I'm back from a young firm that fits out older chip plants. People there still carry 200 mm wafer cassettes between machines by hand, and drop some. The firm needs its first units working in a plant soon, then 60 a year. It wants a mobile manipulator: a self-driving base with a collaborative arm and a deck for two cassettes.

**The work.** The robot parks 100 mm from a station and moves a cassette between station and deck. Ports are 700 to 1,000 mm high, and some slope by 10 degrees. The cassette's middle lies up to 500 mm in from the station's edge. Nothing there guides the robot. The gripper must carry 5 kg, the deck 200 N.

**The cassette.** It is 218 mm deep, 234 wide over its rim and 195 high to the rim's top. The rim is 16 high, stands 9 out from the walls, and may be squeezed with 100 N. Near the middle of each side are two ribs, 16 wide, 7 proud and 46 apart.

**The plant.** Aisles are 1,400 mm wide, and it must turn round in them. The body may be 1,050 mm long and 750 wide. The raised floor takes 350 kg and can be 5 mm out of flat under the machine. They want 1.2 m/s and eight hours on a charge from their 48 V chargers. Static must drain from whatever touches a cassette.

**Safety and tools.** People work beside it, so its safety functions must meet PL d of ISO 13849-1. Staff must be able to push it aside when it has stopped. The tool face is ISO 9409-1-50-4-M6.

**Money.** This is a premium machine; a dropped cassette costs them more than a dearer robot. They want all spares from one house, so no finished arm from another maker.

**Us.** We are machine builders with a sheet-metal and machining shop. Tooling must pay for itself within one year's machines, and our tumbler takes nothing as large as a cabinet panel.

# The design

## What aisle and station ask

The body comes out 664 mm wide over its rub strips. The farthest cassette therefore stands 332 + 100 + 500 = 932 mm from the robot's centreline, on a port 1,000 high that may slope. The arm carries 49 N there, and the base must not tip.

| Choice | Taken | Rejected, and why |
|---|---|---|
| Drive | two wheels at mid-length, four casters | axle 300 mm behind the middle: the front corners sweep 1,670 mm, and the aisle has 1,400 |
| Wheel mounting | sprung swing arms | fixed wheels: one hangs free over a 5 mm dip |
| Arm | six axes | four upright axes with a lift: can't follow a 10 degree slope |
| Joint gear | strain wave, one stage | planetary with 3 arcmin of play: 1.1 mm at 1,264 mm |
| Grip | lips under the rim | friction alone: 2 x 60 N x 0.3 = 36 N against 49, and it depends on the squeeze |

## Turning round with both wheels on the floor

The bumper's corners lie at most 565 mm from the middle, so the base turns within 1,130 mm.

Each 180 mm wheel rides on an arm pivoted 220 mm ahead of the axle and 62 above the floor. Braking changes the wheel's load by only 62/220 = 0.28 of the braking force. A 100 mm arm pivoted at axle height would make that 0.9.

The spring has 4 mm wire, a 30 mm mean diameter and 16 coils, so 5.9 N/mm. Pressed by 43 mm it gives 253 N, which is 253 x 350/220 = 402 N at the wheel. With about 10 kg of arm, motor and wheel, the tyre presses with 500 N. The wheel moves 10 mm each way, which changes that load by up to 150 N.

Accelerating 280 kg at 0.5 m/s², with 2 % rolling drag, takes 195 N, or 9 N m per wheel. A 400 W motor through 20:1 gives 23. At 160 rpm the base does 1.5 m/s.

The casters keep 280 x 9.81 - 1,000 = 1,750 N. Swivelled inward they stand 232 mm from the middle, so they hold about 405 N m before one side lifts.

## Getting over the station's edge

Upper arm and forearm are 620 and 530 mm between axes. On the highest sloping port they reach a cassette 1,088 mm out. Links of 950 mm in all would stop short.

The arm stands on a pedestal 858 mm high. Its shoulder sweeps 286 mm round the upright axis, and a cassette on the deck begins 238 mm away. The shoulder's underside, at 956, passes over the cassette's rim at 845. With the foot on the deck it would hit.

The upper arm tube is 108 mm across with a 4 mm wall. At its ends, bored to 101 and pierced by 12 screw holes, the joint's peak of 400 N m gives about 18 MPa, or some 54 at a hole's edge, where 6061-T6 bears 97 in fatigue.

## One joint in three sizes

Each joint stacks output flange (on J1 the foot), reducer, frameless motor, brake, encoders and board round a hollow cable tube. Needs are for 5 kg at full stretch with the tool down. Those using link masses are estimates to be tested.

| Axis | Needs, N m | Rated / peak | Brake at output |
|---|---|---|---|
| J1 | about 110, to reach speed in 0.5 s | 260 / 400 | 360 |
| J2 | 226, of it 49 N x 1.264 m = 62 for the load | 260 / 400 | 360 |
| J3 | about 95 | 114 / 200 | 160 |
| J4 | about 13; 18 on a sloping port | 30 / 70 | 50 |
| J5, J6 | under 5 | 30 / 70 | 50 |

The large motor gives 750 W at 2,400 rpm, or 2.98 N m; times 120 and 0.75 that is 268. J1's crossed roller bearing takes 500 N m of tilt, above J2's peak.

## Holding a cassette without power

Each finger's lip reaches 7.5 mm under the rim, 2.5 of it flat, and two notches take the ribs. The lip's 5 mm taper finds the rim from 3 mm too high. One screw with right and left threads closes both jaws. The motor is set for 60 N a side, which at 30 % efficiency needs 2 x 60 x 0.002/(2π x 0.3) = 0.13 N m of its 0.4. The 2 mm lead on an 8 mm screw locks itself while friction stays above 0.09; greased and shaken, that is to be tested.

## Materials and processes at 60 a year

| Pieces | Material | Process, and what it asks |
|---|---|---|
| Chassis plates | S235, mostly 8 mm | laser, weld; holes made after welding |
| Cabinet frame | S235 square tube | saw, weld; rivet nuts in thin walls |
| Skins | DC01, 1.5 and 2 mm | laser, rolled corners; edges brushed by hand |
| Deck | aluminium 5052, 8 mm | laser; dissipative coating |
| Cassette guides | acetal, dissipative grade | turn, mill |
| Swing arms, gripper plate, jaws, fingers | aluminium 6061 | mill |
| Joint housings, elbow | A356 | sand cast, then machined; needs only patterns and core boxes |
| Arm tubes | 6061 | drawn tube, bored at both ends |
| Flanges, carriers, bearing plates | 6061 | turn, drill |
| Motor shafts | 42CrMo4 | turn, grind seats |
| Caps, cap rings | PA12 | printed from powder; no mould |

Reducers, motors, brakes, encoders, wheels, casters, batteries, scanners and controllers are bought.

## Power, stops and cables

The battery holds 48 V x 50 Ah = 2,400 Wh. An estimated mean of 270 W uses 2,160 in eight hours. A reserve battery of 24 V and 10 Wh on the rear shelf feeds only the key that opens the wheel brakes. At an estimated 8 W each, it holds both open for 10/16 of an hour, or 37 minutes.

All six arm motors at rated power give 2,350 W, which is 49 A before losses, so the controller must hold their sum under its 50 A. The bus is therefore 10 mm² as far as J3, and 1.5 mm² behind a 15 A fuse from there. It runs inside the hollow joints. The tool cable runs outside, under straps, with a loop behind the pedestal and a coil at the wrist. The gripper is electric, so there are no hoses.

Two laser scanners look out between base and cabinet. Stop buttons, bumpers and scanners go straight to a two-channel safety controller. A camera beside the gripper finds the ports.

## Building and servicing

1. Weld and coat the chassis; fit casters, drives, electronics, top plate and springs.
2. Slide in the battery; fit skirts and bumpers.
3. Add cabinet frame, controller, mounting plate, skins, deck and hood.
4. Build each joint on the bench, then join the arm from foot to wrist, threading the leads.
5. Hang the finished gripper under its adapter by four screws.

Only stator, magnets, lead bush and heat pad are bonded in a joint; what wears comes off. Changing the battery means removing front bumper, skirt and straps.

## Check against the brief

| Target | Verdict |
|---|---|
| Ports 700 to 1,000 high, 10 degrees, 500 in | met: 1,088 mm reached, 932 needed |
| 5 kg in the gripper | to be tested: J2 has 15 % in hand |
| No tipping | missed in sudden stops: 405 N m are held sideways against 226 at rest, but a stop at J2's peak of 400 leaves no margin, and with the arm raised it also shoves the base sideways at shoulder height. So before release the base needs feet that stand farther out than the casters while the arm works, which costs time at each station. Stop tests must show how far out; the feet's drive, their place in the chassis and their lock on the arm are still to be worked out. Reaching rearward is open too |
| Deck 200 N | met: a 200 mm strip over 567 mm bends 1.3 mm, at 13 MPa against a yield of 160 |
| Rim squeezed with 100 N | to be tested: the screw's friction varies, so the motor is set for 60 N. A screw that locks itself stays under 50 % efficiency, and 60 x 50/30 = 100; set for 100, it could squeeze with 167 |
| Turn in 1,400 | met with the arm folded: 1,130 |
| Body 1,050 x 750 | met: 950 x 664 |
| 350 kg | estimated at 280, or 305 with deck and gripper loaded; to be weighed, with the feet |
| Floor 5 mm out of flat | met for the drive wheels: 10 mm each way. Missed at the casters: they aren't sprung, so one can hang free and let the body rock. At a station each foot must therefore go down until it bears, and the arm stay locked until all do |
| 1.2 m/s | met: 1.5 |
| Eight hours, 48 V | to be tested: the 270 W are an estimate, and only 10 % is spare for ageing. At 80 % of its capacity the battery lasts 1,920/270 = 7.1 hours, so it must be larger, or be changed at 90 %. Whether their chargers suit LiFePO4 is still to be asked |
| Static | to be tested: plain acetal insulates, and at 10¹⁴ ohm a guide of some 20 pF would take half an hour to drain. The guides are therefore cut from a dissipative grade of at most 10¹¹ ohm, which costs more and drains them in 2 s. Deck, fingers and pads are dissipative; their paths to earth and the guides' are to be measured |
| PL d | not shown: failure rates and diagnostic coverage of each safety function are to be worked out, then the whole tested |
| Push aside | to be tested: a key opens the wheel brakes, and rolling drag is 0.02 x 280 x 9.81 = 55 N, but what the gearboxes add when turned from the wheels must be measured. With a flat battery the 24 V supply is down, and a charger would have to be plugged in first, so the reserve battery feeds the key for 37 minutes. In either case the key must lift the feet too, once the base has them |
| Tool face | met: four M6 on a 50 mm circle, round a 31.5 mm recess |
| No finished arm bought in | met |
| Tooling paid back in a year | not costed: patterns and core boxes for six castings must be quoted, and set against milling a year's 420 pieces from solid |

The model doesn't have the feet yet, nor their arm lock and key release, so no date for the first units can be given.

Other trade-offs: the bumpers guard only the 0.1 m/s docking creep, so the scanners must cover normal driving. The base drives only while the arm rests. The outside tool cable can snag: its loop and coil still need a guard. Placing accuracy by camera is untested; when it picks, its error must stay within the 3 mm that the lips take up, and when it places, within what the ports take up, which is still to be measured.

design.py (build123d, millimetres) builds the pieces and their assembly, and ends with product, the parts list, where each made piece names the folder of its shop programs. Its other words: bodies: what moves as one, the first standing still; joins: how the copies of a body hold; joints: a tree, each at 0 in the pose drawn; stops: copies that meet at the end of a range; loops: pins that close a linkage; couples: gears, screws, belts and cables; rolls: how it runs on the floor; springs: their two ends; cables: drawn only; order: each copy with the way it comes from, and how far; show: about six seconds of the product at work; along: threaded on before the wire is fixed; carries: the load of its use; yearly: how many are made in a year; spec: the ratings, loads, sizes and flows of such a product; drives: what moves each axis; tools: tool points with their payload. Part 1 of 6:

FILE: design.py
"""Mobile manipulator: a differential-drive base, a cabinet with a deck for two cassettes, and a six-axis collaborative arm."""

import math
from collections import Counter, defaultdict
from contextlib import contextmanager
from functools import cache
from types import SimpleNamespace as Sizes

from build123d import *


# ---------------------------------------------------------------- Sizes: body
HALF_W, BEVEL = 325, 45
HALF_L = 450  # 950 over the bumpers
SKIN, SKIN_BEND = 1.5, 20
EDGE_BREAK = 0.3  # on the cut edges that a hand meets, where a piece is too large to be tumbled
SEAM_Y, SEAM_GAP = 350, 0.5  # the end panels wrap round to here
SKIRT_Z = (38, 262)
BUMPER_TOP, BUMPER_NOSE, BUMPER_SIDE, BUMPER_SCREW = 86, 25, 7, (132, 60)
BUMPER_EAR = Sizes(d=21, z=BUMPER_TOP + 1)  # two stand up from each bumper's rail
BUMPER_RAIL = Sizes(t=2, z=(SKIRT_Z[0] + 2, BUMPER_TOP - 2))  # the foam is bonded to it, and the screws clamp only the rail
CABINET_Z = (288, 640)
LID = 2
DECK_Z, DECK_T, DECK_HALF_W, DECK_Y, DECK_BEVEL = CABINET_Z[1] + LID, 8, 310, (-442, 12), 70
HOOD_Y, HOOD_TOP = (15, 345), 858
DOOR_HALF_W, DOOR_Z, DOOR_GAP, DOOR_FOLD = 260, (325, 512), 3, 16
DOOR_AXIS, HINGE_Z = (DOOR_HALF_W - 13, -HALF_L + 10), (365, 472)  # concealed hinges
DOOR_STOP, DOOR_STOP_Z = (20, 3, 24), (352, 488)
# The stay ends the door's swing 10 degrees before its skin would meet the panel. 50 N on the door's edge are 240 N in it, and 300 N in a hinge
DOOR_OPENS, STAY = 95, Sizes(pivot=(127, -424), post=(30, -420), wide=18, t=3, lug=(60, 6), post_d=20)
STAY.z = DOOR_Z[0] + DOOR_GAP + SKIN + STAY.lug[1]
LOCK = (-222, 420)
SCREEN, SCREEN_Z, SCREEN_BODY, SCREEN_SCREWS = (168, 102, 6), 189, (148, 82, 34), (158, 92)
FASCIA = ((118, 252), (165, 98))  # half width and height at top and bottom
SCANNER_WINDOW, SCANNER_WINDOW_Z = (28, 56), 222
FAN_X, FAN_Z, FAN, FAN_SCREWS = 190, 520, 80, 71.5
CONTACT_Z, CONTACT_SCREWS = 150, 120  # charging contacts at the rear
# Fittings in the front panels: piece, x, z
FRONT_FITTINGS = [("Stop button", 192, 218), ("Power button", -62, 116), ("Signal lamp", -20, 116), ("Signal lamp", -3, 116), ("Network socket", 28, 116), ("Service socket", 64, 116), ("Charging socket", 131, 116)]
CABINET_FITTINGS = [("Arm stop button", 197, 565)]
REAR_FITTINGS = [("Stop button", 192, 218), ("Main switch", -70, 215), ("Brake release", -125, 215)]
# Panel fittings: thread, pitch, length behind the face
FITTINGS = {"Stop button": (22, 1, 45), "Arm stop button": (16, 1, 35), "Power button": (19, 1, 30), "Signal lamp": (8, 0.75, 20), "Network socket": (16, 1, 30), "Charging socket": (22, 1, 35),
            "Service socket": (12, 1, 22), "Main switch": (22, 1, 45), "Brake release": (19, 1, 30), "Lock body": (19, 1, 18), "Small gland": (16, 1, 8)}
PANEL_NUTS = {8: (11, 3), 12: (14, 3), 16: (19, 4), 19: (22, 4), 22: (26, 4)}  # across flats, height
LOCATOR, LOCATOR_X, LOCATOR_SPREAD = (24, 38), 213, 104
LOCATOR_FOOT = Sizes(reach=40, wide=22, t=8, screws=(20, 33))
RAIL, RAIL_Y = (24, 32), (-392, -30)
DIVIDER, DIVIDER_RAMP = (8, 190, 172), 5
TIE = Sizes(long=150, high=24, z=140, screws=(60, -30))  # between the two wafer stops
BAY_Y = -175
CASSETTE = Sizes(flat=172, nose=46, half=108, nose_half=70, rim=117, rim_t=16, high=195, wall=3, x=100, rib=7, rib_x=23, rib_w=16)
PENDANT = (-256, 768)
PENDANT_MAGNET = Sizes(d=43, t=6, y=(45, -30))

# ---------------------------------------------------------------- Sizes: chassis and running gear
PLATE = 8
FLOOR_Z, TOP_Z, TOP_T = 40, 248, 10
WALL_X, BULKHEAD_Y = 180, 262
CASTER = Sizes(x=258, y=352, high=88, wheel=65, wide=32, trail=26, plate=(104, 84, 5), holes=(80, 60))
SHELF_Z = CASTER.high + PLATE
WHEEL = Sizes(d=180, wide=50, x=270, web=10, pilot=40, circle=50)
AXLE_Z = WHEEL.d / 2
# The pivot lies far ahead of the axle and below it, so that only 0.28 of a braking force lifts the chassis
SWING = Sizes(x=192, t=40, pivot=(-220, -28), spring=130, boss=54, eye=27, pin=25, bush=30, seat=15, stop_d=31, play=5)
PIN_PLAY = 0.06  # off the pivot pin: for the bushes' closing as they are pressed in, and for running
SWING.stop = (SWING.pivot[0] / 2, SWING.pivot[1] / 2)
SWING_RANGE = math.degrees(2 * math.asin(SWING.play / 2 / math.dist(SWING.stop, SWING.pivot)))
GEARBOX = Sizes(d=80, flange=104, flange_t=8, circle=93, out=63, nose=20, back=72, ratio=20)
SERVO = Sizes(side=60, long=125, circle=70, shaft=14, spigot=50, flange=8)
SPRING = Sizes(wire=4, d=34, coils=16, free=186, fitted=TOP_Z - AXLE_Z - SWING.seat, cap=64, cap_t=5, circle=50, screw=60)
BATTERY, BATTERY_Y, STRAP_X, STRAP_Z, BATTERY_PLAY = (270, 310, 142), -205, 95, 40, 3
GUSSET_X = BATTERY[0] / 2 + BATTERY_PLAY + PLATE / 2
BATTERY_GUIDE = Sizes(y=(-397, -440), flare=13, wide=22)
BATTERY_PLUGS = {"minus": 70, "plus": 112, "data": 128}  # heights on its front face
DUCT_X, DUCT, BUMPER_LEAD = 165, (22, 104, 180), (-175, -425, 62)
SCANNER = Sizes(x=267, y=392, side=78, z=205, body=53, head=84, head_h=28)
TRAY, TRAY_Y, TRAY_LIFT = (340, 200, 6), 152, 6
DRIVE_X, HATCH = 141, Sizes(y=60, top=(156, 240), cabinet=(88, 250))  # the openings over the tray: half width and rear edge
DRAG_STRAP, EARTH_LUG = Sizes(y=170, wide=25, t=3, pad=24, trail=40), Sizes(y=20, d=10, t=1, reach=12, barrel=(5, 9))
LIGHT_STRIP = (12, 440, 3)  # it stays below the skirt's edge, out of the scanners' plane
SPACERS, SPACER_D = [(x, y) for x in (-165, 165) for y in (-330, 30, 330)], 40
CABINET_FLOOR_Z, CABINET_FLOOR_T = 290, 6
TUBE, TUBE_WALL, POST_WALL, TUBE_R = 40, 2, 3, 4
ARM_Y, ARM_POSTS = 180, (110, 100)
MOUNT, HEAD_T = (270, 250, 20), 10
GLANDS = [("Small gland", 186, 270), ("Small gland", -296, 110)]
# The arm's cable bends freely through a wide grommet, which leaves 15 to draw its plug off. A clip on a post takes its pull
HOOD_GROMMET, ARM_CLIP = Sizes(x=175, hole=38, bore=32), Sizes(cable=13, t=1.5, tab=2, wide=13, reach=14, screw=5, screw_l=8, z=560)
FRAME_X = HALF_W - SKIN - TUBE / 2
FRAME_Z = CABINET_FLOOR_Z + CABINET_FLOOR_T
HEAD_Z = HOOD_TOP - MOUNT[2] - HEAD_T
CROSS_RAILS = (-SEAM_Y, ARM_Y - ARM_POSTS[1] - TUBE, ARM_Y + ARM_POSTS[1] + TUBE)
RAIL_SCREW, FRONT_SCREW = (FRAME_X - 7, 90), 150
DECK_SCREWS = [(x * side, -y) for side in (-1, 1) for x, y in ((FRONT_SCREW, SEAM_Y), RAIL_SCREW, (RAIL_SCREW[0], SEAM_Y))]
LID_SCREWS = [(side * RAIL_SCREW[0], SEAM_Y) for side in (-1, 1)]
# Electrical units: length, width, height, terminals, fins
UNITS = {"Wheel drive": (140, 36, 100, 7, 0), "Navigation computer": (150, 110, 60, 13, 9), "Safety controller": (150, 64, 80, 17, 0), "Converter": (110, 60, 42, 2, 5), "Contactor": (70, 44, 42, 5, 0),
         "Fuse block": (100, 40, 36, 11, 0), "Drive fuses": (100, 40, 36, 8, 0), "Logic fuses": (110, 60, 42, 11, 0), "Arm controller": (400, 300, 190, 9, 0), "Vision computer": (180, 130, 62, 2, 10),
         "Network switch": (110, 60, 30, 7, 0), "Reserve battery": (110, 60, 30, 2, 0)}
TRAY_Z = FLOOR_Z + TRAY_LIFT + TRAY[2]
ON_TRAY = [("Wheel drive", -DRIVE_X, TRAY_Y, 90), ("Wheel drive", DRIVE_X, TRAY_Y, 90), ("Navigation computer", 0, 187, 0), ("Safety controller", 0, 90, 0)]  # piece, x, y, turn
ON_SHELF = [("Converter", -CASTER.x, CASTER.y, 90), ("Logic fuses", 62, 315, 180), ("Contactor", -70, 372, 180), ("Fuse block", -70, 315, 180), ("Drive fuses", 62, 385, 0),
            ("Reserve battery", CASTER.x, CASTER.y, -90)]  # low enough for the scanner's bracket to pass over it
IN_CABINET = [("Arm controller", 0, -170, 0), ("Vision computer", 0, 375, 0), ("Network switch", 225, 232, 90)]


# ---------------------------------------------------------------- Sizes: arm
def joint_size(**given):
    """One size of joint. z runs along its axis, from the seam at the output to the cap; the branch points along x."""
    s = Sizes(**given)
    s.r, s.bore_r = s.d / 2, s.bore / 2
    s.z_pilot = s.z_gear + s.pilot_h
    s.z_seat = s.z_gear + s.carrier_t
    s.z_wave = s.z_pilot - 0.5 - s.wave_l
    s.z_nose = s.z_wave - 3.5 - s.seal[2]
    s.z_front = s.z_pilot + s.seal[2] + 2
    s.z_stator = s.z_front + s.bearing[2] + 1
    s.z_rear = s.z_stator + s.stator_l
    s.z_fixed = s.z_rear + 2
    s.z_brake = s.z_fixed + s.bearing[2]
    s.z_rings = s.z_brake + s.brake_l + 0.5
    s.z_clip = s.z_rings + 1.3
    s.z_bridge = s.z_brake + s.brake_l + 9
    s.z_head = s.z_bridge - BOARD_T
    s.z_mouth = s.z_head + s.tube_bearing[2] + 0.4
    s.z_board = s.z_bridge + BRIDGE.t + BRIDGE.gap
    s.z_boss = s.z_board + BOARD_T + s.cap_pillar
    s.wall_circle = (s.stator + s.carrier) / 4
    s.shaft_end, s.rotor_seat = s.bearing[0] - 1, s.bearing[0] + 2.5
    s.z_hub_shim, s.z_gap_shim = s.z_brake + s.brake_l - 2.1, s.z_head - ENCODER_GAP - ENCODER_T - GAP_SHIM
    s.ring_seat, s.z_ring_seat = s.bore + 1, round(s.z_cut - s.bore_r * math.tan(math.radians(SLANT))) - 2 * RING_LIP
    return s


BOARD_T, CAP_WALL, SLANT, RING_LIP = 1.6, 2.5, 24, 4
BRIDGE = Sizes(t=3, gap=0.5, arm=9, boss=7, wall=1.5, heat_angle=135)
ENCODER_GAP, ENCODER_T = 0.6, 1.6
# Two shims are chosen for each joint. One fills the stack under the rear circlip. The other sets the output encoder's gap within 0.05, from the depth of the tube's shoulder under the pillars' tops
HUB_SHIM, GAP_SHIM = 0.5, 1
HUB_PRESS = 0.03  # H7/r5 for wave generator, brake hub and motor encoder ring. At its loosest the large wave generator holds 18 N m, against 4.4
END_TURNS, COLLAR, LEAD_SLOT = (8, 2.5), (3.5, 1.5), 12  # length and step of the stator's wound end; length and wall of the bearing plate's pilot; depth
LEAD_NOTCH = (20, 4)  # diameter and depth; the motor's leads lie in it while the carrier goes into the housing
WAVE_FITTED, WAVE_FREE = 0.8, 2
BAND_W, BAND_T, SKIRT_H, ORING_Z, ORING_CORD = 11.5, 1.2, 8, 4.7, 2
PILLAR_ANGLE, LEAD_ANGLE, BRAKE_ANGLE = 60, 90, 30
# A joint's rated torque stays under its motor's, times the ratio, times 0.75: 268, 115 and 36 N m. Its brake holds 1.5 times the worst weight
LARGE = joint_size(name="Large", d=148, long=188, z_branch=96, z_cut=138, trim=(8, 18), crown=8, plug=0, bore=139, socket=134, socket_l=13, seam_screws=(12, 5, 14),
                   gear=32, ratio=120, gear_d=138, gear_body=113, cup=80, hub=98, z_flange=15, z_gear=53.5, pilot=90, pilot_h=5, wave_l=18.5, gear_screws=(12, 6, 60, 125), out_screws=(8, 8, 18, 72), out_l=28, dowel=5,
                   carrier=98, carrier_t=11.5, ring_t=13, stator=85, stator_l=33, rotor=51, bearing=(25, 37, 7), bearing_name="6805", tube=(18, 14), tube_bearing=(17, 23, 4), tube_bearing_name="6703", brake=68, brake_l=18,
                   pillar_r=38.3, cap_pillar=35, board=96, board_hole=22, rings=(44, 32), heat=(26, 40, 38), plugs="Large", cores=("Large", "Large"), mouths=(16, 36), notch=(42, 10), lead_hole=10,
                   seal=(25, 32, 4), nose_seal=(22, 28, 4), watts=750, rpm=2400, brake_nm=3, rated=260, peak=400, tilt=500, grams=(3600, 620, 190, 330))
MEDIUM = joint_size(name="Medium", d=120, long=150, z_branch=76, z_cut=106, trim=(6, 14), crown=8, plug=52, bore=110, socket=106, socket_l=12, seam_screws=(10, 4, 12),
                    gear=25, ratio=100, gear_d=107, gear_body=86, cup=61, hub=61, z_flange=31, z_gear=42.5, pilot=67, pilot_h=5, wave_l=16.5, gear_screws=(8, 5, 30, 96), out_screws=(8, 6, 14, 42), out_l=18, dowel=4,
                    carrier=83, carrier_t=9.5, ring_t=11, stator=70, stator_l=26, rotor=42, bearing=(25, 37, 7), bearing_name="6805", tube=(18, 14), tube_bearing=(17, 23, 4), tube_bearing_name="6703", brake=61, brake_l=15,
                    pillar_r=38.3, cap_pillar=20, board=96, board_hole=22, rings=(44, 32), heat=(26, 40, 38), plugs="Large", cores=("Small", "Large"), mouths=(15, 35), notch=(42, 10), lead_hole=10,
                    seal=(25, 32, 4), nose_seal=(22, 28, 4), watts=400, rpm=2500, brake_nm=1.6, rated=114, peak=200, tilt=150, grams=(1500, 310, 90, 200))
SMALL = joint_size(name="Small", d=88, long=112, z_branch=54, z_cut=79.5, trim=(4, 7), crown=6, plug=40, bore=80, socket=76, socket_l=12, seam_screws=(8, 3, 10),
                   gear=17, ratio=100, gear_d=79, gear_body=63, cup=43, hub=43, z_flange=21, z_gear=31.5, pilot=48, pilot_h=3, wave_l=12.5, gear_screws=(6, 4, 25, 71), out_screws=(6, 5, 14, 27), out_l=14, dowel=3,
                   carrier=63, carrier_t=7.5, ring_t=8, stator=50, stator_l=21, rotor=29, bearing=(17, 26, 5), bearing_name="6803", tube=(11, 8), tube_bearing=(10, 15, 4), tube_bearing_name="6700", brake=48, brake_l=13,
                   pillar_r=28.25, cap_pillar=7, board=74, board_hole=13, rings=(32, 22), heat=(21, 31, 28), plugs="Small", cores=("Small", "Small"), mouths=(10.5, 28), notch=(31, 8), lead_hole=8,
                   seal=(17, 23, 3), nose_seal=(14, 20, 3), watts=150, rpm=3000, brake_nm=0.5, rated=30, peak=70, tilt=64, grams=(680, 115, 30, 110))
# Keyed sockets under the driver boards: radial and tangential size, height, radius, angle, and their lead
SOCKETS = {"Large": {"motor socket": (7, 16, 8, 42, LEAD_ANGLE, 2.3), "brake socket": (4, 7, 6, 42, 240, 1.5)},
           "Small": {"motor socket": (5, 12, 7, 32, LEAD_ANGLE, 1.4), "brake socket": (4, 7, 6, 32, 240, 1.5)}}
MOTOR_PINS = {"Large": (1.6, 4.3), "Small": (1.3, 3.7)}  # their plated holes, and how far apart
# Sockets on top of the boards. Each core of the bus has its own slim round plug, 7 across at most, which passes the cable tube beside the other two cores. level: the lead over the board
BUS_SOCKETS = {"Large bus socket": Sizes(long=10, side=8, level=7.5, core=5.2, pin=2, pitch=4.5), "Small bus socket": Sizes(long=7, side=4.5, level=2.5, core=2.2, pin=1.2, pitch=3),
               "CAN socket": Sizes(long=6, side=3.5, level=2.5, core=2, pin=0.65, pitch=2)}
HEADER_ANGLE, BUS_FAN = 255, 22
CORE_CLAMP = Sizes(leg=4.5, ear=3.3, grip=0.9, mouth=0.75)  # grip, mouth: its seats and their openings, as parts of a core's diameter
LINER_T, LINER_PRESS, CORE_BUSH_L = 0.2, 0.12, 6
CABLE_BEND = 3.05  # in diameters
# At every seam of the arm a radial dowel stands in a slot, under the band or strap
KEY = Sizes(d=4, at=6, slot=(4.04, 8.5))
# Where a pilot or a first dowel places a piece, the dowel that clocks it stands in a radial slot: so much wider and longer than the dowel, and so deep
CLOCK_SLOT = Sizes(play=0.02, travel=2, deep=6.5)
SPIGOT_L, STRAP_W, TOOL_CABLE = 20, 19, 7
UPPER_TUBE = Sizes(d=108, bore=100, seat=101, screws=12, buckle=24, buckles=(-75, 20))
FORE_TUBE = Sizes(d=76, bore=68, seat=69, screws=8, buckle=16, buckles=(-130, -130))
# Housings: joint size, the branch's radius at the axis and at its end, its reach, its blend, and the tube that it takes (or else a socket)
BASE_HOUSING = Sizes(size=LARGE, root=70, end=73, reach=90, blend=4, tube=None)
SHOULDER_HOUSING = Sizes(size=LARGE, root=72.5, end=UPPER_TUBE.d / 2, reach=174, blend=10, tube=UPPER_TUBE)
ELBOW_HOUSING = Sizes(size=MEDIUM, root=57.5, end=UPPER_TUBE.d / 2, reach=94, blend=6, tube=UPPER_TUBE)
FOREARM_HOUSING = Sizes(size=SMALL, root=42.5, end=FORE_TUBE.d / 2, reach=152, blend=6, tube=FORE_TUBE)
WRIST_HOUSING = Sizes(size=SMALL, root=42, end=43, reach=60, blend=3, tube=None)
UPPER_ARM, FOREARM = 620, 530
ELBOW_REACH, ELBOW_OFFSET, CAST_WALL = 161, 56, 5
# The elbow's sections: inner point (x, z), outer point (x, z), half width
ELBOW_ROWS = [((60, 0), (-60, 0), 60), ((60, 8), (-60, 22), 60), ((61, 12.5), (-50, 54), 58), ((64.5, 15), (-20, 82), 54), ((74, 16.5), (26, 95), 49), ((95, 17.3), (76, 96), 44),
              ((126, 17.8), (122, 95), 40.5), ((ELBOW_REACH, ELBOW_OFFSET - FORE_TUBE.d / 2), (ELBOW_REACH, ELBOW_OFFSET + FORE_TUBE.d / 2), FORE_TUBE.d / 2)]
ELBOW_GROOVE = (((78, 17), (40, 96), 47.5), 0.8, 3)  # section, depth, reach of its flanks
UPPER_TUBE.long = UPPER_ARM - SHOULDER_HOUSING.reach - ELBOW_HOUSING.reach
FORE_TUBE.long = FOREARM - ELBOW_REACH - FOREARM_HOUSING.reach
FOOT = Sizes(d=204, high=76, rim=15, circle=174, room=140, plug_z=-40, plug_x=80, plug_seat=26, scallop=20, dowel=8, dowel_deep=11)
POSE = Sizes(turn=-16.5, lean=25.5, bend=102)  # J1 from the x axis, the upper arm from upright, the forearm from the upper arm
# Tool flange to ISO 9409-1-50-4-M6
TOOL = Sizes(d=86, body=44, long=56, nose=63, recess=31.5, circle=50, room=62, port_z=-23, port_seat=13, ports=(-90, -130))
TOOL_MODULE = Sizes(d=52, high=6, screws=42, z=4 - TOOL.body)  # on the floor of the flange's room
# The gripper's adapter, motor, screw, rails
GRIPPER = Sizes(wide=60, half=100, plate=10, deep=66, end=3, screw_z=-38, stroke=20, overrun=1, motor=(42, 48), bracket=8, jaw=(36, 30), jaw_y=42, rail_y=(33, 100), carriage_l=45.4,
                pad=3, squeeze=0.3, finger_t=10, cheek_t=12, cheek_z=-32)
GRIPPER.carriage_y = GRIPPER.half - GRIPPER.stroke - GRIPPER.carriage_l / 2
GRIPPER.face = CASSETTE.rim - GRIPPER.squeeze + GRIPPER.pad
GRIPPER.cheek_y = GRIPPER.face + GRIPPER.finger_t  # a shut cheek stays more than 25 from the end plate, and pinches no finger
ADAPTER = Sizes(long=140, t=10, screws=(36, 116), dowels=(18, 44), dowel=4)
FINGER = Sizes(top=-68, neck=-112, flare=-140, tip=-176, wide=108, tongue=(44, -72, -94), screws=(12, -80))
LIP = Sizes(high=6, y=CASSETTE.half + 1.5, taper=5, notch_y=CASSETTE.half + CASSETTE.rib + 1, angle=30)
CAMERA = Sizes(side=45, x=52, z=(-42, 68), mount=(72, -24, 8), ports=((42, 9), (-26, 7)), socket_z=13)
SPLITTER = Sizes(t=16, y=(30, 80), high=20, screws=(36, 66), inlet=(54, 22))
SOCKET_BOSS, ANGLED_PLUG = (12, 7), Sizes(d=15, high=13, nut=6, lead=(16, 0, 8))
MOTOR_NECK, NECK_SLOT = 17, 13  # the motor's socket stands so far out that its plug's nut lies outside the cover
TOOL_CLIP, TOOL_COIL = Sizes(cable=TOOL_CABLE, t=1.5, tab=1.5, wide=9, reach=11, screw=3, screw_l=10), Sizes(r=24, turns=12, pitch=7.4, x=-22, y=86, z=42)
TOOL_LOOP = Sizes(x=(150, -50), y=385, z=(675, 880))  # the tool cable's slack hangs behind the pedestal, above the cabinet's lid
CASSETTE_TOP = FINGER.tip + LIP.high + CASSETTE.rim_t

# ---------------------------------------------------------------- Sizes: standard parts
PITCH = {2: 0.4, 3: 0.5, 4: 0.7, 5: 0.8, 6: 1, 8: 1.25, 10: 1.5}
CLEARANCE = {2: 2.4, 3: 3.4, 4: 4.5, 5: 5.5, 6: 6.6, 8: 9, 10: 11}
CAP_HEAD = {2: 3.8, 3: 5.5, 4: 7, 5: 8.5, 6: 10, 8: 13, 10: 16}
HEX_KEY = {2: 1.5, 3: 2.5, 4: 3, 5: 4, 6: 5, 8: 6, 10: 8}
BUTTON_HEAD = {3: (5.7, 1.65), 4: (7.6, 2.2), 5: (9.5, 2.75), 6: (10.5, 3.3)}
SUNK_HEAD, HEX_HEAD = 2.24, {6: (10, 4)}
SHOULDER_SCREW = Sizes(d=5, long=7, shoulder=(7, 4), head=(11, 2.7))  # DIN 923
RIVET_NUTS = {4: (6, 8), 5: (7, 9.5)}  # hole, and length as set
INNER_RING = {"6700": 11.4, "6703": 18.6, "6803": 19.9, "6805": 28.8}
CIRCLIPS = {16: Sizes(groove=15.2, t=1, wide=2.2, lugs=3.7), 24: Sizes(groove=22.9, t=1.2, wide=3, lugs=4.4)}  # DIN 471


# ---------------------------------------------------------------- Features
hole_table = []  # each drilled hole of the piece in hand, for its drilling jig
FLIP = Rot(180, 0, 0)
BELOW = (Align.CENTER, Align.CENTER, Align.MAX)


def tan(degrees):
    return math.tan(math.radians(degrees))


def polar(r, degrees):
    return r * math.cos(math.radians(degrees)), r * math.sin(math.radians(degrees))


def spot(at, out):
    """The mouth of a hole, or the seat of a screw: z points out of the metal."""
    return Plane(at, z_dir=out).location


def circle_of(count, diameter, z, start=0.0, down=False):
    return [spot((*polar(diameter / 2, start + 360 * k / count), z), (0, 0, -1 if down else 1)) for k in range(count)]


def around(count, r, z, frame=Location()):
    """Radial spots on a cylinder about the frame's z."""
    return [frame * spot((*polar(r, a), z), (*polar(1, a), 0)) for a in (360 * (k + 0.5) / count for k in range(count))]


def grid_of(dx, dy, z, down=False):
    return [spot((x, y, z), (0, 0, -1 if down else 1)) for x in sorted({-dx / 2, dx / 2}) for y in sorted({-dy / 2, dy / 2})]


def sunk(spots, depth):
    return [at * Pos(0, 0, -depth) for at in spots]


def outline(corners):
    """A face through corners (x, y), or (x, y, radius) where they are rounded."""
    ends = []
    for before, (x, y, *r), after in zip([corners[-1], *corners], corners, [*corners[1:], corners[0]]):
        p = Vector(x, y)
        if r and r[0]:
            u, v = (Vector(*before[:2]) - p).normalized(), (Vector(*after[:2]) - p).normalized()
            half = math.acos(u.dot(v)) / 2
            ends.append([p + u * (r[0] / math.tan(half)), p + (u + v).normalized() * (r[0] / math.sin(half) - r[0]), p + v * (r[0] / math.tan(half))])
        else:
            ends.append([p])
    with BuildSketch() as sketch:
        with BuildLine():
            for here, ahead in zip(ends, [*ends[1:], ends[0]]):
                if len(here) == 3:
                    ThreePointArc(*here)
                if (here[-1] - ahead[0]).length > 1e-6:
                    Line(here[-1], ahead[0])
        make_face()
    return sketch.sketch


def oblong(x0, x1, y0, y1, r=0.0):
    return [(x0, y0, r), (x1, y0, r), (x1, y1, r), (x0, y1, r)]


def centred(dx, dy, r=0.0, x=0.0, y=0.0):
    return oblong(x - dx / 2, x + dx / 2, y - dy / 2, y + dy / 2, r)


def mirrored(half):
    """The right half of an outline, followed by its left half."""
    return [*half, *((-x, *rest) for x, *rest in reversed(half))]


def prism(corners, start, end, plane=Plane.XY, mode=Mode.ADD):
    """Extrudes an outline along the plane's normal."""
    extrude(plane.offset(start) * outline(corners), end - start, dir=plane.z_dir, mode=mode)


def cut(corners, start, end, plane=Plane.XY):
    prism(corners, start, end, plane, Mode.SUBTRACT)


def turned(profile, plane=Plane.XY, mode=Mode.ADD):
    """Revolves corners (radius, height) about the plane's normal."""
    revolve(Plane(plane.origin, plane.x_dir, -plane.y_dir) * outline(profile), Axis(plane.origin, plane.z_dir), mode=mode)


def sleeve(bore, d, start, end, plane=Plane.XY, mode=Mode.ADD):
    turned(oblong(bore / 2, d / 2, start, end), plane, mode)


def broken(profile):
    """A turned profile with 45 degree chamfers at the corners given as (radius, height, size)."""
    out = []
    for before, (r, z, *size), after in zip([profile[-1], *profile], profile, [*profile[1:], profile[0]]):
        toward = lambda q: tuple(Vector(r, z) + (Vector(*q[:2]) - Vector(r, z)).normalized() * size[0])[:2]
        out += [toward(before), toward(after)] if size else [(r, z)]
    return out


def bore(spots, d, depth):
    with Locations(*spots):
        Cylinder(d / 2, depth, align=BELOW, mode=Mode.SUBTRACT)


def drill(spots, d, depth, through=True, **more):
    bore(spots, d, depth)
    hole_table.extend({"spot": at, "d": d, "depth": depth, "through": through, **more} for at in spots)


def ream(spots, d, depth, through=True):
    """A blind one is drilled a little deeper."""
    drill(spots, d, depth, through, ream=True)
    if not through:
        bore(spots, d - 0.2, depth + 0.5)


def clock_slot(at, d, depth=CLOCK_SLOT.deep):
    """For a dowel of this diameter. It points at the piece's z axis, and its flanks hold the angle."""
    wide, mouth = d + CLOCK_SLOT.play, Plane(at.position, (at.position.X, at.position.Y, 0), Plane(at).z_dir)
    cut(centred(wide + CLOCK_SLOT.travel, wide, wide / 2), -depth, 0, mouth)


def tap(spots, d, depth, through=False, pitch=None):
    """Tapped holes. A blind one is drilled three pitches deeper."""
    drill(spots, d, depth, through, tap=pitch or PITCH[d])
    if not through:
        bore(spots, d - PITCH[d], depth + 3 * PITCH[d])


def counterbore(spots, screw, depth, head):
    drill(spots, CLEARANCE[screw], depth)
    drill(spots, math.ceil(CAP_HEAD[screw] + 0.5), head, through=False, flat=True)


def countersink(spots, screw, depth):
    """For ISO 10642 heads."""
    drill(spots, CLEARANCE[screw], depth, countersink=SUNK_HEAD * screw)
    with Locations(*spots):
        Cone(screw / 2, SUNK_HEAD * screw / 2, (SUNK_HEAD - 1) * screw / 2, align=BELOW, mode=Mode.SUBTRACT)


def rivet_holes(spots, d):
    hole = RIVET_NUTS[d][0]
    drill(spots, hole, TUBE_WALL, countersink=hole + 1)
    with Locations(*spots):
        Cone(hole / 2, hole / 2 + 0.5, 0.5, align=BELOW, mode=Mode.SUBTRACT)


def folded(line, t, r):
    """The section of a bent sheet. line: the corners of its right-hand face; r: the inner radius."""
    points = [Vector(*p) for p in line]
    ways = [(b - a).normalized() for a, b in zip(points, points[1:])]
    right, left = [], []
    for p, u, v in zip(points, [ways[0], *ways], [*ways, ways[-1]]):
        turn = u.cross(v).Z
        q = p + Vector(-u.Y - v.Y, u.X + v.X) * (t / (1 + u.dot(v)))
        right.append((p.X, p.Y, (r + t * (turn > 0)) * (abs(turn) > 1e-6)))
        left.append((q.X, q.Y, (r + t * (turn < 0)) * (abs(turn) > 1e-6)))
    return right + left[::-1]


def break_edges(sheet, t, size):
    """Chamfers a sheet's outline and openings on both sides. Round holes, which screws and fittings cover, stay square; size 0 leaves the blank as it is cut."""
    sides = sheet.faces().filter_by(lambda face: all(abs(edge.length - t) > 1e-3 for edge in face.edges()))
    rims = [edge for edge, count in Counter(edge for face in sides for edge in face.edges()).items() if count == 1]
    if size:
        chamfer([edge for edge in rims if not edge.is_closed or edge.radius > 20], size)


def flatted(d):
    """A shaft's section with a flat 0.7 deep."""
    with BuildSketch() as sketch:
        Circle(d / 2)
        split(bisect_by=Plane.YZ.offset(d / 2 - 0.7), keep=Keep.BOTTOM)
    return sketch.sketch


def hexagon(flats):
    return [polar(flats / math.sqrt(3), 60 * k + 30) for k in range(6)]


# ---------------------------------------------------------------- Standard parts
@cache
def make_screw(standard, d, length):
    r, lead = d / 2, min(0.12 * d, 0.6)
    head, high = {"ISO4762": (CAP_HEAD[d], d), "ISO7380": BUTTON_HEAD.get(d), "ISO10642": (SUNK_HEAD * d, 0)}[standard]
    top = {"ISO4762": [(r, 0), (head / 2, 0), (head / 2, 0.9 * d), (head / 2 - 0.1 * d, d)],
           "ISO7380": [(r, 0), (head / 2, 0), (head / 2, 0.15 * high), (0.41 * head, 0.55 * high), (0.23 * head, high)],
           "ISO10642": [(r, r - head / 2), (head / 2, 0)]}[standard]
    with BuildPart() as screw:
        turned([(0, -length), (r - lead, -length), (r, lead - length), *top, (0, high)])
        cut(hexagon(HEX_KEY[d] * (1 if standard == "ISO4762" else 0.75)), high - 0.44 * d, high)
    return screw.part


def make_hex_screw(d, length):
    flats, high = HEX_HEAD[d]
    with BuildPart() as screw:
        turned(broken([(0, -length), (d / 2, -length, 0.6), (d / 2, 0), (0.6 * flats, 0), (0.6 * flats, high, 1), (0, high)]))
        prism(hexagon(flats), -length, high, Plane(Rot(0, 0, 30)), Mode.INTERSECT)
    return screw.part


def make_shoulder_screw():
    s = SHOULDER_SCREW
    (shoulder, z), (head, high) = s.shoulder, s.head
    with BuildPart() as screw:
        turned(broken([(0, -s.long), (s.d / 2, -s.long, 0.6), (s.d / 2, 0), (shoulder / 2, 0), (shoulder / 2, z), (head / 2, z), (head / 2, z + high, 0.5), (0, z + high)]))
        cut(centred(head, 1.2), z + high / 2, z + high)
    return screw.part


def make_cable_clip(c):
    """A lined P-clip round a cable along y. z = 0 is the wall, and the screw stands at the origin."""
    r, along = c.cable / 2 + c.t, Plane((c.reach, 0, c.cable / 2 + c.t), z_dir=(0, 1, 0))
    with BuildPart() as clip:
        prism([(-c.wide / 2, -c.wide / 2, 3), (c.reach, -c.wide / 2), (c.reach, c.wide / 2), (-c.wide / 2, c.wide / 2, 3)], 0, c.tab)
        sleeve(0, 2 * r, -c.wide / 2, c.wide / 2, along)
        sleeve(0, c.cable, -c.wide / 2, c.wide / 2, along, Mode.SUBTRACT)
        bore([Pos(0, 0, c.tab)], CLEARANCE[c.screw], c.tab)
    return clip.part


@cache
def make_dowel(d, length):
    with BuildPart() as dowel:
        turned(broken([(0, 0), (d / 2, 0, d / 10), (d / 2, length, d / 10), (0, length)]))
    return dowel.part


@cache
def make_ring(bore_d, d, high):
    with BuildPart() as ring:
        sleeve(bore_d, d, 0, high)
    return ring.part


def ball_track(name, sizes, grow):
    """Where a bearing's rings meet."""
    r, middle, deep = INNER_RING[name] / 2 + grow, sizes[2] / 2, (INNER_RING[name] - sizes[0]) / 4
    return [(r, 0), (r, middle - deep), (r - deep, middle), (r, middle + deep), (r, sizes[2])]


def make_inner_ring(name, sizes):
    hole, wide = sizes[0] / 2, sizes[2]
    with BuildPart() as ring:
        turned(broken([(hole, 0, 0.3), *ball_track(name, sizes, 0), (hole, wide, 0.3)]))
    return ring.part


def make_outer_ring(name, sizes):
    rim, wide = sizes[1] / 2, sizes[2]
    with BuildPart() as ring:
        turned(broken([(rim, 0, 0.3), (rim, wide, 0.3), *ball_track(name, sizes, 0.05)[::-1]]))
    return ring.part


def make_circlip(d):
    c = CIRCLIPS[d]
    with BuildPart() as clip:
        sleeve(0, c.groove + 2 * c.wide, 0, c.t)
        prism(oblong(0, c.groove / 2 + c.lugs - 0.5, -4, 4, 1), 0, c.t)
        sleeve(0, c.groove, 0, c.t, mode=Mode.SUBTRACT)
        cut(oblong(0, d, -0.7, 0.7), 0, c.t)
        bore([Pos((c.groove + c.lugs) / 2 - 0.5, y, c.t) for y in (-2.2, 2.2)], 1.7, c.t)
    return clip.part


def make_wave_washer(s):
    return make_ring(s.bearing[1] - 4, s.bearing[1] - 0.2, WAVE_FITTED)


def make_wheel_spring():
    return make_ring(SPRING.d - 2 * SPRING.wire, SPRING.d, SPRING.fitted)


def make_o_ring(s):
    with BuildPart() as ring:
        Torus((s.bore - ORING_CORD) / 2 + 0.15, ORING_CORD / 2)
    return ring.part


def make_lip_seal(shaft, d, wide):
    """Its back is z = 0, and it is open toward the grease. The lip is drawn 0.15 into the shaft, and the rim 0.1 into its seat."""
    r, rim = shaft / 2, d / 2 + 0.1
    with BuildPart() as seal:
        turned(broken([(r + 0.6, 0), (rim, 0, 0.4), (rim, wide), (rim - 1, wide), (rim - 1, 1), (r + 1.4, 1), (r + 1, wide - 0.3), (r + 0.3, wide - 0.3), (r - 0.15, wide - 1)]))
    return seal.part


@cache
def make_pillar(length, stud):
    """Hexagon spacer M3, male below and female above."""
    with BuildPart() as pillar:
        prism(hexagon(5.5), 0, length)
        sleeve(0, 3, -stud, 0)
        bore([Pos(0, 0, length)], 3, min(length - 1, 8))
    return pillar.part


@cache
def make_rivet_nut(d):
    """With a small countersunk head, as set in a frame tube's wall."""
    r, long, bulge = RIVET_NUTS[d][0] / 2, RIVET_NUTS[d][1], -TUBE_WALL - 1.2
    with BuildPart() as nut:
        turned([(d / 2, 0), (r + 0.5, 0), (r, -0.5), (r, -TUBE_WALL), (r + 1.2, -TUBE_WALL), (r + 1.2, bulge), (r, bulge), (r, -long), (d / 2, -long)])
    return nut.part


@cache
def make_panel_nut(d):
    with BuildPart() as nut:
        prism(hexagon(PANEL_NUTS[d][0]), 0, PANEL_NUTS[d][1])
        sleeve(0, d, 0, PANEL_NUTS[d][1], mode=Mode.SUBTRACT)
    return nut.part


# ---------------------------------------------------------------- Arm: hole patterns
def gear_spots(s, z):
    return circle_of(s.gear_screws[0], s.gear_screws[3], z, LEAD_ANGLE + 180 / s.gear_screws[0], down=True)


def out_spots(s, z):
    return circle_of(s.out_screws[0], s.out_screws[3], z, down=True)


def dowel_spots(s, z, down=True):
    return circle_of(s.out_screws[0], s.hub - 2.5 * s.dowel, z, 180 / s.out_screws[0], down)[:1]


def plate_spots(s, z):
    return circle_of(3, 2 * s.wall_circle, z)


def pillar_spots(s, z):
    return circle_of(3, 2 * s.pillar_r, z, PILLAR_ANGLE)


def brake_spots(s, z):
    return circle_of(3, s.brake - 7, z, BRAKE_ANGLE)


def head_spots(s, z):
    return circle_of(3, s.rings[0] + 10, z, PILLAR_ANGLE)


def clamp_spots(s, z):
    """The core clamp's legs stand on two arms of the bridge."""
    return [spot((*polar(s.board_hole / 2 + 6, side * PILLAR_ANGLE), z), (0, 0, 1)) for side in (-1, 1)]


def key_spot(r, z, frame=Location()):
    """The dowel that clocks a seam."""
    return [frame * spot((r, 0, z), (1, 0, 0))]


def key_height(s):
    """How far it stands out of an output flange."""
    return (band_seat(s) - s.socket) / 2 - 0.5


def band_seat(s):
    return s.socket + 2 * s.seam_screws[1] + 2 * (s.seam_screws[1] < 5)


def seam_spots(s, r, frame=Location()):
    """The radial screws of a socket. The frame stands in its mouth, with z pointing out."""
    return around(s.seam_screws[0], r, -BAND_W / 2, frame)


def spigot_spots(tube, r, frame=Location()):
    """The radial screws of a tube's end. The frame stands in the seam, with z pointing into the tube."""
    return around(tube.screws, r, SPIGOT_L / 2 - 1, frame)


def branch(h, x=0.0):
    """A plane across a housing's branch."""
    return Plane((x, 0, h.size.z_branch), (0, 0, 1), (1, 0, 0))


def slanted(s, lift=0.0, upper=False):
    """The wedge's plane: the housing's rim, or the cap's."""
    rise = tan(SLANT) - upper * (s.trim[1] - s.trim[0]) / s.d
    return Plane((0, 0, s.z_cut + lift + upper * sum(s.trim) / 2), (1, 0, rise), (-rise, 0, 1))


# ---------------------------------------------------------------- Arm: castings
def housing_skin(h, past=0.0):
    """Barrel, branch and the blend between them; past: how far they run on beyond the faces that are machined."""
    s = h.size
    with BuildPart() as skin:
        sleeve(0, s.d, 1 - past, s.long + 20, Plane(Rot(0, 0, 180)))
        turned([(0, 0), (h.root, 0), (h.end, h.reach), (0, h.reach)], branch(h))
        fillet(skin.edges().filter_by(GeomType.BSPLINE), h.blend)
        if h.tube or past:
            sleeve(0, 2 * h.end, h.reach, h.reach + SPIGOT_L * bool(h.tube) + past, branch(h))
    return skin.part


def branch_room(h, past=1.0):
    """The as-cast profile of the branch's inside."""
    if not h.tube:
        return oblong(0, h.size.socket / 2 - 3, 0, h.reach + past)
    throat, end = h.tube.seat / 2 - 6.5, h.reach + SPIGOT_L + past
    return [(0, 0), (h.root - CAST_WALL - 1, 0), (h.end - CAST_WALL + 0.5, h.reach - 20), (throat, h.reach - 6), (throat, end), (0, end)]


def gear_seat(s, stock=0.0):
    """The profile of the ring inside a housing, to which carrier and reducer are screwed."""
    r, z = s.carrier / 2 - stock, s.z_seat - stock
    return [(r, z), (s.bore_r - stock / 5, z), (s.bore_r, z + 1), (s.bore_r, s.z_seat + s.ring_t + 1.5), (s.bore_r - 1.5, s.z_seat + s.ring_t), (r, s.z_seat + s.ring_t)]


def lead_notch(s):
    return polar(s.carrier / 2 + LEAD_NOTCH[1] - LEAD_NOTCH[0] / 2, LEAD_ANGLE)


def socket_slot(s, mouth):
    cut(oblong(s.socket / 2 - 1, band_seat(s) / 2 + 1, -KEY.slot[0] / 2, KEY.slot[0] / 2), -KEY.slot[1], 0, mouth)


def socket_end(s, mouth):
    """Machines the socket for an output flange, the slot for its dowel, the seat of the seam band, and the screw holes under it."""
    turned([(0, -s.socket_l), (s.socket / 2, -s.socket_l), (s.socket / 2, -0.5), (s.socket / 2 + 0.5, 0), (0, 0)], mouth, Mode.SUBTRACT)
    sleeve(band_seat(s), band_seat(s) + 24, -BAND_W, 0, mouth, Mode.SUBTRACT)
    socket_slot(s, mouth)
    countersink(seam_spots(s, band_seat(s) / 2, mouth.location), s.seam_screws[1], (band_seat(s) - s.socket) / 2 + 0.5)


def spigot_d(tube):
    return tube.seat - 0.06


def spigot_end(tube, seam):
    """Machines the spigot for an arm tube, with its tapped holes and the hole for its dowel."""
    r = spigot_d(tube) / 2
    turned([(r, 0), (r + 12, 0), (r + 12, SPIGOT_L), (r - 0.8, SPIGOT_L), (r, SPIGOT_L - 0.8)], seam, Mode.SUBTRACT)
    tap(spigot_spots(tube, r, seam.location), 4, 7, through=True)
    ream(key_spot(r, KEY.at, seam.location), KEY.d, 7)


def make_housing(h):
    s = h.size
    with BuildPart() as housing:
        add(housing_skin(h))
        turned([(0, 1), (s.bore_r + 0.8, 1), (s.bore_r, 1.8), (s.bore_r, s.long + 20), (0, s.long + 20)], Plane(Rot(0, 0, 180)), Mode.SUBTRACT)
        turned(branch_room(h), branch(h), Mode.SUBTRACT)
        turned(gear_seat(s), Plane(Rot(0, 0, 180)))
        sleeve(0, s.ring_seat, s.z_ring_seat, s.long + 20, Plane(Rot(0, 0, 180)), Mode.SUBTRACT)
        bore([Pos(*lead_notch(s), s.z_seat + s.ring_t)], LEAD_NOTCH[0], s.ring_t)
        split(bisect_by=slanted(s), keep=Keep.BOTTOM)
        tap(gear_spots(s, s.z_seat), s.gear_screws[1], s.ring_t + 1, through=True)
        if h.tube:
            spigot_end(h.tube, branch(h, h.reach))
        else:
            socket_end(s, branch(h, h.reach))
    return housing.part


ELBOW_MOUTH = Plane((0, 0, 0), (1, 0, 0), (0, 0, -1))
ELBOW_SEAM = Plane((ELBOW_REACH, 0, ELBOW_OFFSET), (0, 0, 1), (1, 0, 0))


def elbow_section(row, wall, shift=0.0):
    (x0, z0), (x1, z1), half = row
    inner, outer = Vector(x0, 0, z0), Vector(x1, 0, z1)
    plane = Plane((inner + outer) / 2, inner - outer, (inner - outer).cross(Vector(0, 1, 0)))
    return Wire([Edge.make_ellipse((inner - outer).length / 2 - wall, half - wall, plane.offset(shift))])


def elbow_body(walls):
    """The horn from the elbow's flange to the forearm tube, less a wall at each section."""
    return Solid.make_loft([elbow_section(row, wall) for row, wall in zip(ELBOW_ROWS, walls)])


def elbow_groove():
    """The vee that runs round the horn where its head ends."""
    row, deep, flank = ELBOW_GROOVE
    outer, inner = ([elbow_section(row, wall, shift) for wall, shift in ((deep - flank - extra, -flank), (deep - 10 * extra, 0), (deep - flank - extra, flank))] for extra in (1, 0))
    return Solid.make_loft(outer, ruled=True) - Solid.make_loft(inner, ruled=True)


def elbow_skin(past=0.0):
    with BuildPart() as skin:
        add(elbow_body([0] * len(ELBOW_ROWS)))
        add(elbow_groove(), mode=Mode.SUBTRACT)
        sleeve(0, FORE_TUBE.d - 1, -1, SPIGOT_L + past, ELBOW_SEAM)
        if past:
            sleeve(0, MEDIUM.d - 1, -1, past, ELBOW_MOUTH)
    return skin.part


def elbow_room(past=1.0):
    with BuildPart() as room:
        add(elbow_body([10, 9, 6, 5, 5, 5, 6, 9.5]))
        sleeve(0, FORE_TUBE.seat - 13, -1, SPIGOT_L + past, ELBOW_SEAM)
        sleeve(0, MEDIUM.socket - 7, -1, past, ELBOW_MOUTH)
    return room.part


def make_elbow():
    with BuildPart() as elbow:
        add(elbow_skin())
        add(elbow_room(), mode=Mode.SUBTRACT)
        socket_end(MEDIUM, ELBOW_MOUTH)
        spigot_end(FORE_TUBE, ELBOW_SEAM)
    return elbow.part


# ---------------------------------------------------------------- Arm: turned pieces
def flange_face(s):
    """The side of an output flange that meets the reducer: the tube's seat, the pilot, and the skirt that carries the dust seal."""
    skirt, tube = s.bore_r - 0.3, s.tube_bearing[0] / 2
    return [(skirt, 0), (skirt, SKIRT_H, 0.5), (skirt - 4, SKIRT_H), (skirt - 4, 2), (s.hub / 2 + 0.02, 2, 0.4), (s.hub / 2 + 0.02, 0), (tube, 0, 0.4),
            (tube, 2 - s.socket_l), (s.tube[1] / 2, 2 - s.socket_l), (s.tube[1] / 2, -s.socket_l, 0.8)]


def seal_groove(s):
    """Root diameter, and the two flanks, of the O-ring's groove."""
    return s.bore - 2 * ORING_CORD + 0.5, ORING_Z - 1.325, ORING_Z + 1.325


def flange_holes(s):
    sleeve(seal_groove(s)[0], s.bore, *seal_groove(s)[1:], mode=Mode.SUBTRACT)
    counterbore(out_spots(s, -s.socket_l), s.out_screws[1], s.socket_l, s.out_screws[1] + 0.2)
    clock_slot(*dowel_spots(s, 0, down=False), s.dowel)


def flange_profile(s):
    return broken([(s.socket / 2 - 0.03, -s.socket_l, 0.6), (s.socket / 2 - 0.03, 0.3), (s.bore_r - 0.3, 0.3), *flange_face(s)[1:]])


def make_output_flange(s):
    with BuildPart() as flange:
        turned(flange_profile(s))
        flange_holes(s)
        tap(seam_spots(s, s.socket / 2 - 0.03), s.seam_screws[1], s.seam_screws[2] - 3)
        ream(key_spot(s.socket / 2 - 0.03, -KEY.at), KEY.d, 12 - key_height(s), through=False)
    return flange.part


def foot_profile():
    s, r, z = LARGE, FOOT.d / 2, -FOOT.high
    return broken([(FOOT.room / 2, z, 1), (r, z, 1), (r, z + FOOT.rim - 2), (r - 3, z + FOOT.rim + 1), (s.r, -8), (s.r, 0, 0.5), *flange_face(s),
                   (s.r - 16, -s.socket_l), (FOOT.room / 2, -44)])


def foot_spots(z):
    return circle_of(4, FOOT.circle, z, 45)


def foot_dowels(z, down=False):
    return circle_of(2, FOOT.circle, z, 90, down)


FOOT_PLUG = spot((FOOT.plug_x, 0, FOOT.plug_z), (1, 0, 0))


def make_foot():
    with BuildPart() as foot:
        turned(foot_profile())
        flange_holes(LARGE)
        with BuildSketch():
            with PolarLocations(FOOT.circle / 2 + 15, 4, 45):
                SlotCenterToCenter(30, FOOT.scallop)
        extrude(amount=FOOT.rim - FOOT.high, mode=Mode.SUBTRACT)
        drill(foot_spots(FOOT.rim - FOOT.high), CLEARANCE[10], FOOT.rim)
        hole, slot = foot_dowels(-FOOT.high, down=True)
        ream([hole], FOOT.dowel, FOOT.dowel_deep, through=False)
        clock_slot(slot, FOOT.dowel, FOOT.dowel_deep)
        bore(sunk([FOOT_PLUG], -18), FOOT.plug_seat, 18)
        tap([FOOT_PLUG], 20, 17, through=True, pitch=1.5)
    return foot.part


def carrier_profile(s):
    """The front bearing floats in it, on a wave washer that lies on the lip. Before the lip sits the shaft seal, which keeps the gear's grease from motor and brake."""
    seat, bearing, end, lip, seal, floor = s.stator / 2, s.bearing[1] / 2, s.z_rear + 1, s.z_front - WAVE_FITTED, s.seal[1] / 2, s.z_pilot + 0.2
    return broken([(s.pilot / 2 + 0.02, s.z_gear, 0.4), (s.gear_d / 2, s.z_gear, 0.4), (s.gear_d / 2, s.z_seat, 0.4), (s.carrier / 2 - 0.03, s.z_seat), (s.carrier / 2 - 0.03, end, 0.6), (seat, end, 0.5),
                   (seat, s.z_stator), (seat - 2, s.z_stator), (seat - 2, s.z_stator - 1), (bearing, s.z_stator - 1, 0.4), (bearing, lip), (seal - 1, lip),
                   (seal - 1, floor + s.seal[2]), (seal, floor + s.seal[2]), (seal, floor, 0.5), (s.pilot / 2 + 0.02, floor)])


def lead_spot(s):
    """Where the motor's three leads pass the carrier: x points out, and z = 0 is the floor of their slot."""
    return Rot(0, 0, LEAD_ANGLE) * Pos(s.stator / 2, 0, s.z_rear + 1 - LEAD_SLOT)


def make_carrier(s):
    with BuildPart() as carrier:
        turned(carrier_profile(s))
        drill(gear_spots(s, s.z_gear), CLEARANCE[s.gear_screws[1]], s.carrier_t)
        tap(plate_spots(s, s.z_rear + 1), 3, 7)
        cut(oblong(-2, 10, -s.lead_hole / 2, s.lead_hole / 2), 0, LEAD_SLOT, Plane(lead_spot(s)))
    return carrier.part

def bearing_plate_profile(s):
    """Its collar centres it in the carrier, round the stator's wound end. The rear bearing's outer ring is clamped between its lip and the brake."""
    bearing, seat, z = s.bearing[1] / 2, s.stator / 2 - 0.02, s.z_rear + 1
    return broken([(bearing - 1.5, z), (seat - COLLAR[1], z), (seat - COLLAR[1], z - COLLAR[0]), (seat, z - COLLAR[0], 0.3), (seat, z), (s.carrier / 2 - 0.2, z), (s.carrier / 2 - 0.2, s.z_brake, 0.4),
                   (bearing, s.z_brake, 0.4), (bearing, s.z_fixed), (bearing - 1.5, s.z_fixed)])


def make_bearing_plate(s):
    thick = s.z_brake - s.z_rear - 1
    with BuildPart() as plate:
        turned(bearing_plate_profile(s))
        drill(plate_spots(s, s.z_brake), CLEARANCE[3], thick)
        tap(pillar_spots(s, s.z_brake) + brake_spots(s, s.z_brake), 3, thick, through=True)
    return plate.part


def shaft_flats(s):
    """Where the wave generator, and the brake hub with the encoder ring, sit."""
    return (s.z_wave - 3, s.z_pilot - 0.5), (s.z_brake - 0.3, s.z_clip + 3)


def shaft_grooves(s):
    """Root diameter and flanks of the two circlips' grooves. The rear clip holds encoder ring, shim, brake hub and the rear bearing's inner ring."""
    c = CIRCLIPS[s.shaft_end]
    return (c.groove, s.z_clip - 0.1, s.z_clip + c.t), (c.groove, s.z_wave - c.t, s.z_wave + 0.1)


def shaft_profile(s, stock=0.0):
    """Its nose runs in a seal in the reducer's hub, so that no grease gets between shaft and cable tube. stock: what is left for grinding."""
    (z0, z1), (z2, z3) = shaft_flats(s)
    hole, nose, end, seat, rotor, z = s.tube[0] / 2 + 0.5, s.nose_seal[0] / 2 + stock, (s.shaft_end + HUB_PRESS) / 2 + 0.75 * stock, s.bearing[0] / 2 + 0.005 + stock, s.rotor_seat / 2, s.z_stator
    return broken([(hole, s.z_nose), (nose, s.z_nose, 0.5), (nose, z0), (end, z0, 0.4), (end, z1), (seat, z1, 0.3), (seat, z - 1), (rotor, z - 1), (rotor, z), (rotor + 1.5, z), (rotor + 1.5, z + 2), (rotor, z + 2),
                   (rotor, s.z_fixed, 0.3), (seat, s.z_fixed), (seat, z2, 0.3), (end, z2), (end, z3, 0.4), (hole, z3)])


def make_motor_shaft(s):
    with BuildPart() as shaft:
        turned(shaft_profile(s))
        for root, z0, z1 in shaft_grooves(s):
            sleeve(root, s.shaft_end + 1, z0, z1, mode=Mode.SUBTRACT)
        for z0, z1 in shaft_flats(s):
            cut(oblong(s.shaft_end / 2 - 0.7, s.shaft_end, -10, 10), z0, z1)
    return shaft.part


def cable_tube_profile(s):
    """One end is pressed into the output flange. The other carries the output encoder's ring on a shoulder and a shim, and right above it a ball bearing."""
    r, hole, seat, z0, ring, z1 = s.tube[0] / 2, s.tube[1] / 2, s.tube_bearing[0] / 2, 2 - s.socket_l, s.z_gap_shim, s.z_mouth
    return broken([(hole, z0, 0.3), (seat + 0.02, z0, 0.3), (seat + 0.02, 1), (r, 1), (r, ring), (seat + 0.005, ring), (seat + 0.005, z1, 0.3), (hole, z1, 0.3)])


def make_cable_tube(s):
    with BuildPart() as tube:
        turned(cable_tube_profile(s))
    return tube.part


def turned_by(angle, corners):
    return [(*polar(math.hypot(x, y), angle + math.degrees(math.atan2(y, x))), r) for x, y, r in corners]


def bridge_hub(s):
    return s.tube_bearing[1] + 2 * BRIDGE.wall


def bridge_outline(s):
    """Three arms, and between two of them a plate that lies under the board's transistors."""
    half, (_, outer, wide), (cos, sin) = BRIDGE.arm / 2, s.heat, polar(1, BRIDGE.heat_angle - PILLAR_ANGLE)
    root, tip = bridge_hub(s) - 1.5 * half, s.pillar_r + half
    arm = [(root, -half, 6), (tip, -half, 4), (tip, half, 4), (root, half, 6)]
    fork, plate = ((wide / 2 + half * cos) / sin, half, 5), [(outer, -wide / 2, 2), (outer, wide / 2 - 2, 2)]
    return [*turned_by(PILLAR_ANGLE - 120, arm), *turned_by(PILLAR_ANGLE, [*arm[:3], fork]), *turned_by(BRIDGE.heat_angle, plate), *turned_by(PILLAR_ANGLE + 120, arm[2:])]


def make_bridge(s):
    """Stands on the three pillars. It holds the cable tube's bearing, the read head and the core clamp, and leads the board's heat to the housing. z = 0 is its underside."""
    top, seat = BRIDGE.t + BRIDGE.gap, s.tube_bearing[1] / 2
    with BuildPart() as bridge:
        prism(bridge_outline(s), 0, BRIDGE.t)
        turned(broken([(0, -BOARD_T), (bridge_hub(s) / 2, -BOARD_T), (bridge_hub(s) / 2, 0), (0, 0)]))
        with Locations(*pillar_spots(s, top)):
            Cylinder(BRIDGE.boss / 2, BRIDGE.gap, align=BELOW)
        turned([(0, -BOARD_T), (seat + 0.3, -BOARD_T), (seat, 0.3 - BOARD_T), (seat, top), (0, top)], mode=Mode.SUBTRACT)
        drill(pillar_spots(s, top), 3.2, top)
        countersink(head_spots(s, BRIDGE.t), 3, BRIDGE.t)
        tap(clamp_spots(s, BRIDGE.t), 2, BRIDGE.t, through=True)
    return bridge.part


def arm_tube_profile(tube):
    r, seat, deep = tube.d / 2, tube.seat / 2, SPIGOT_L + 2
    return broken([(seat, 0, 0.5), (r, 0), (r, tube.long), (seat, tube.long, 0.5), (seat, tube.long - deep), (tube.bore / 2, tube.long - deep), (tube.bore / 2, deep), (seat, deep)])


def tube_ends(tube):
    return Location(), Pos(0, 0, tube.long) * FLIP


def make_arm_tube(tube):
    wide, deep = KEY.slot
    with BuildPart() as part:
        turned(arm_tube_profile(tube))
        countersink([at for end in tube_ends(tube) for at in spigot_spots(tube, tube.d / 2, end)], 4, 4.5)
        with BuildSketch(Plane.YZ), Locations((0, 0), (0, tube.long)):
            SlotOverall(2 * deep, wide, rotation=90)
        extrude(amount=tube.d, mode=Mode.SUBTRACT)
    return part.part


def tool_flange_profile():
    s, r, nose = SMALL, TOOL.d / 2, TOOL.nose / 2
    return broken([(0, 6 - TOOL.long), (TOOL.recess / 2, 6 - TOOL.long), (TOOL.recess / 2, -TOOL.long, 0.5), (nose, -TOOL.long, 0.5), (nose, -TOOL.body - 4), (r, -TOOL.body - 4, 4), (r, -BAND_W), (band_seat(s) / 2, -BAND_W),
                   (band_seat(s) / 2, 0), (s.socket / 2, 0, 0.5), (s.socket / 2, -s.socket_l), (TOOL.room / 2, -s.socket_l), (TOOL.room / 2, 4 - TOOL.body), (0, 4 - TOOL.body)])
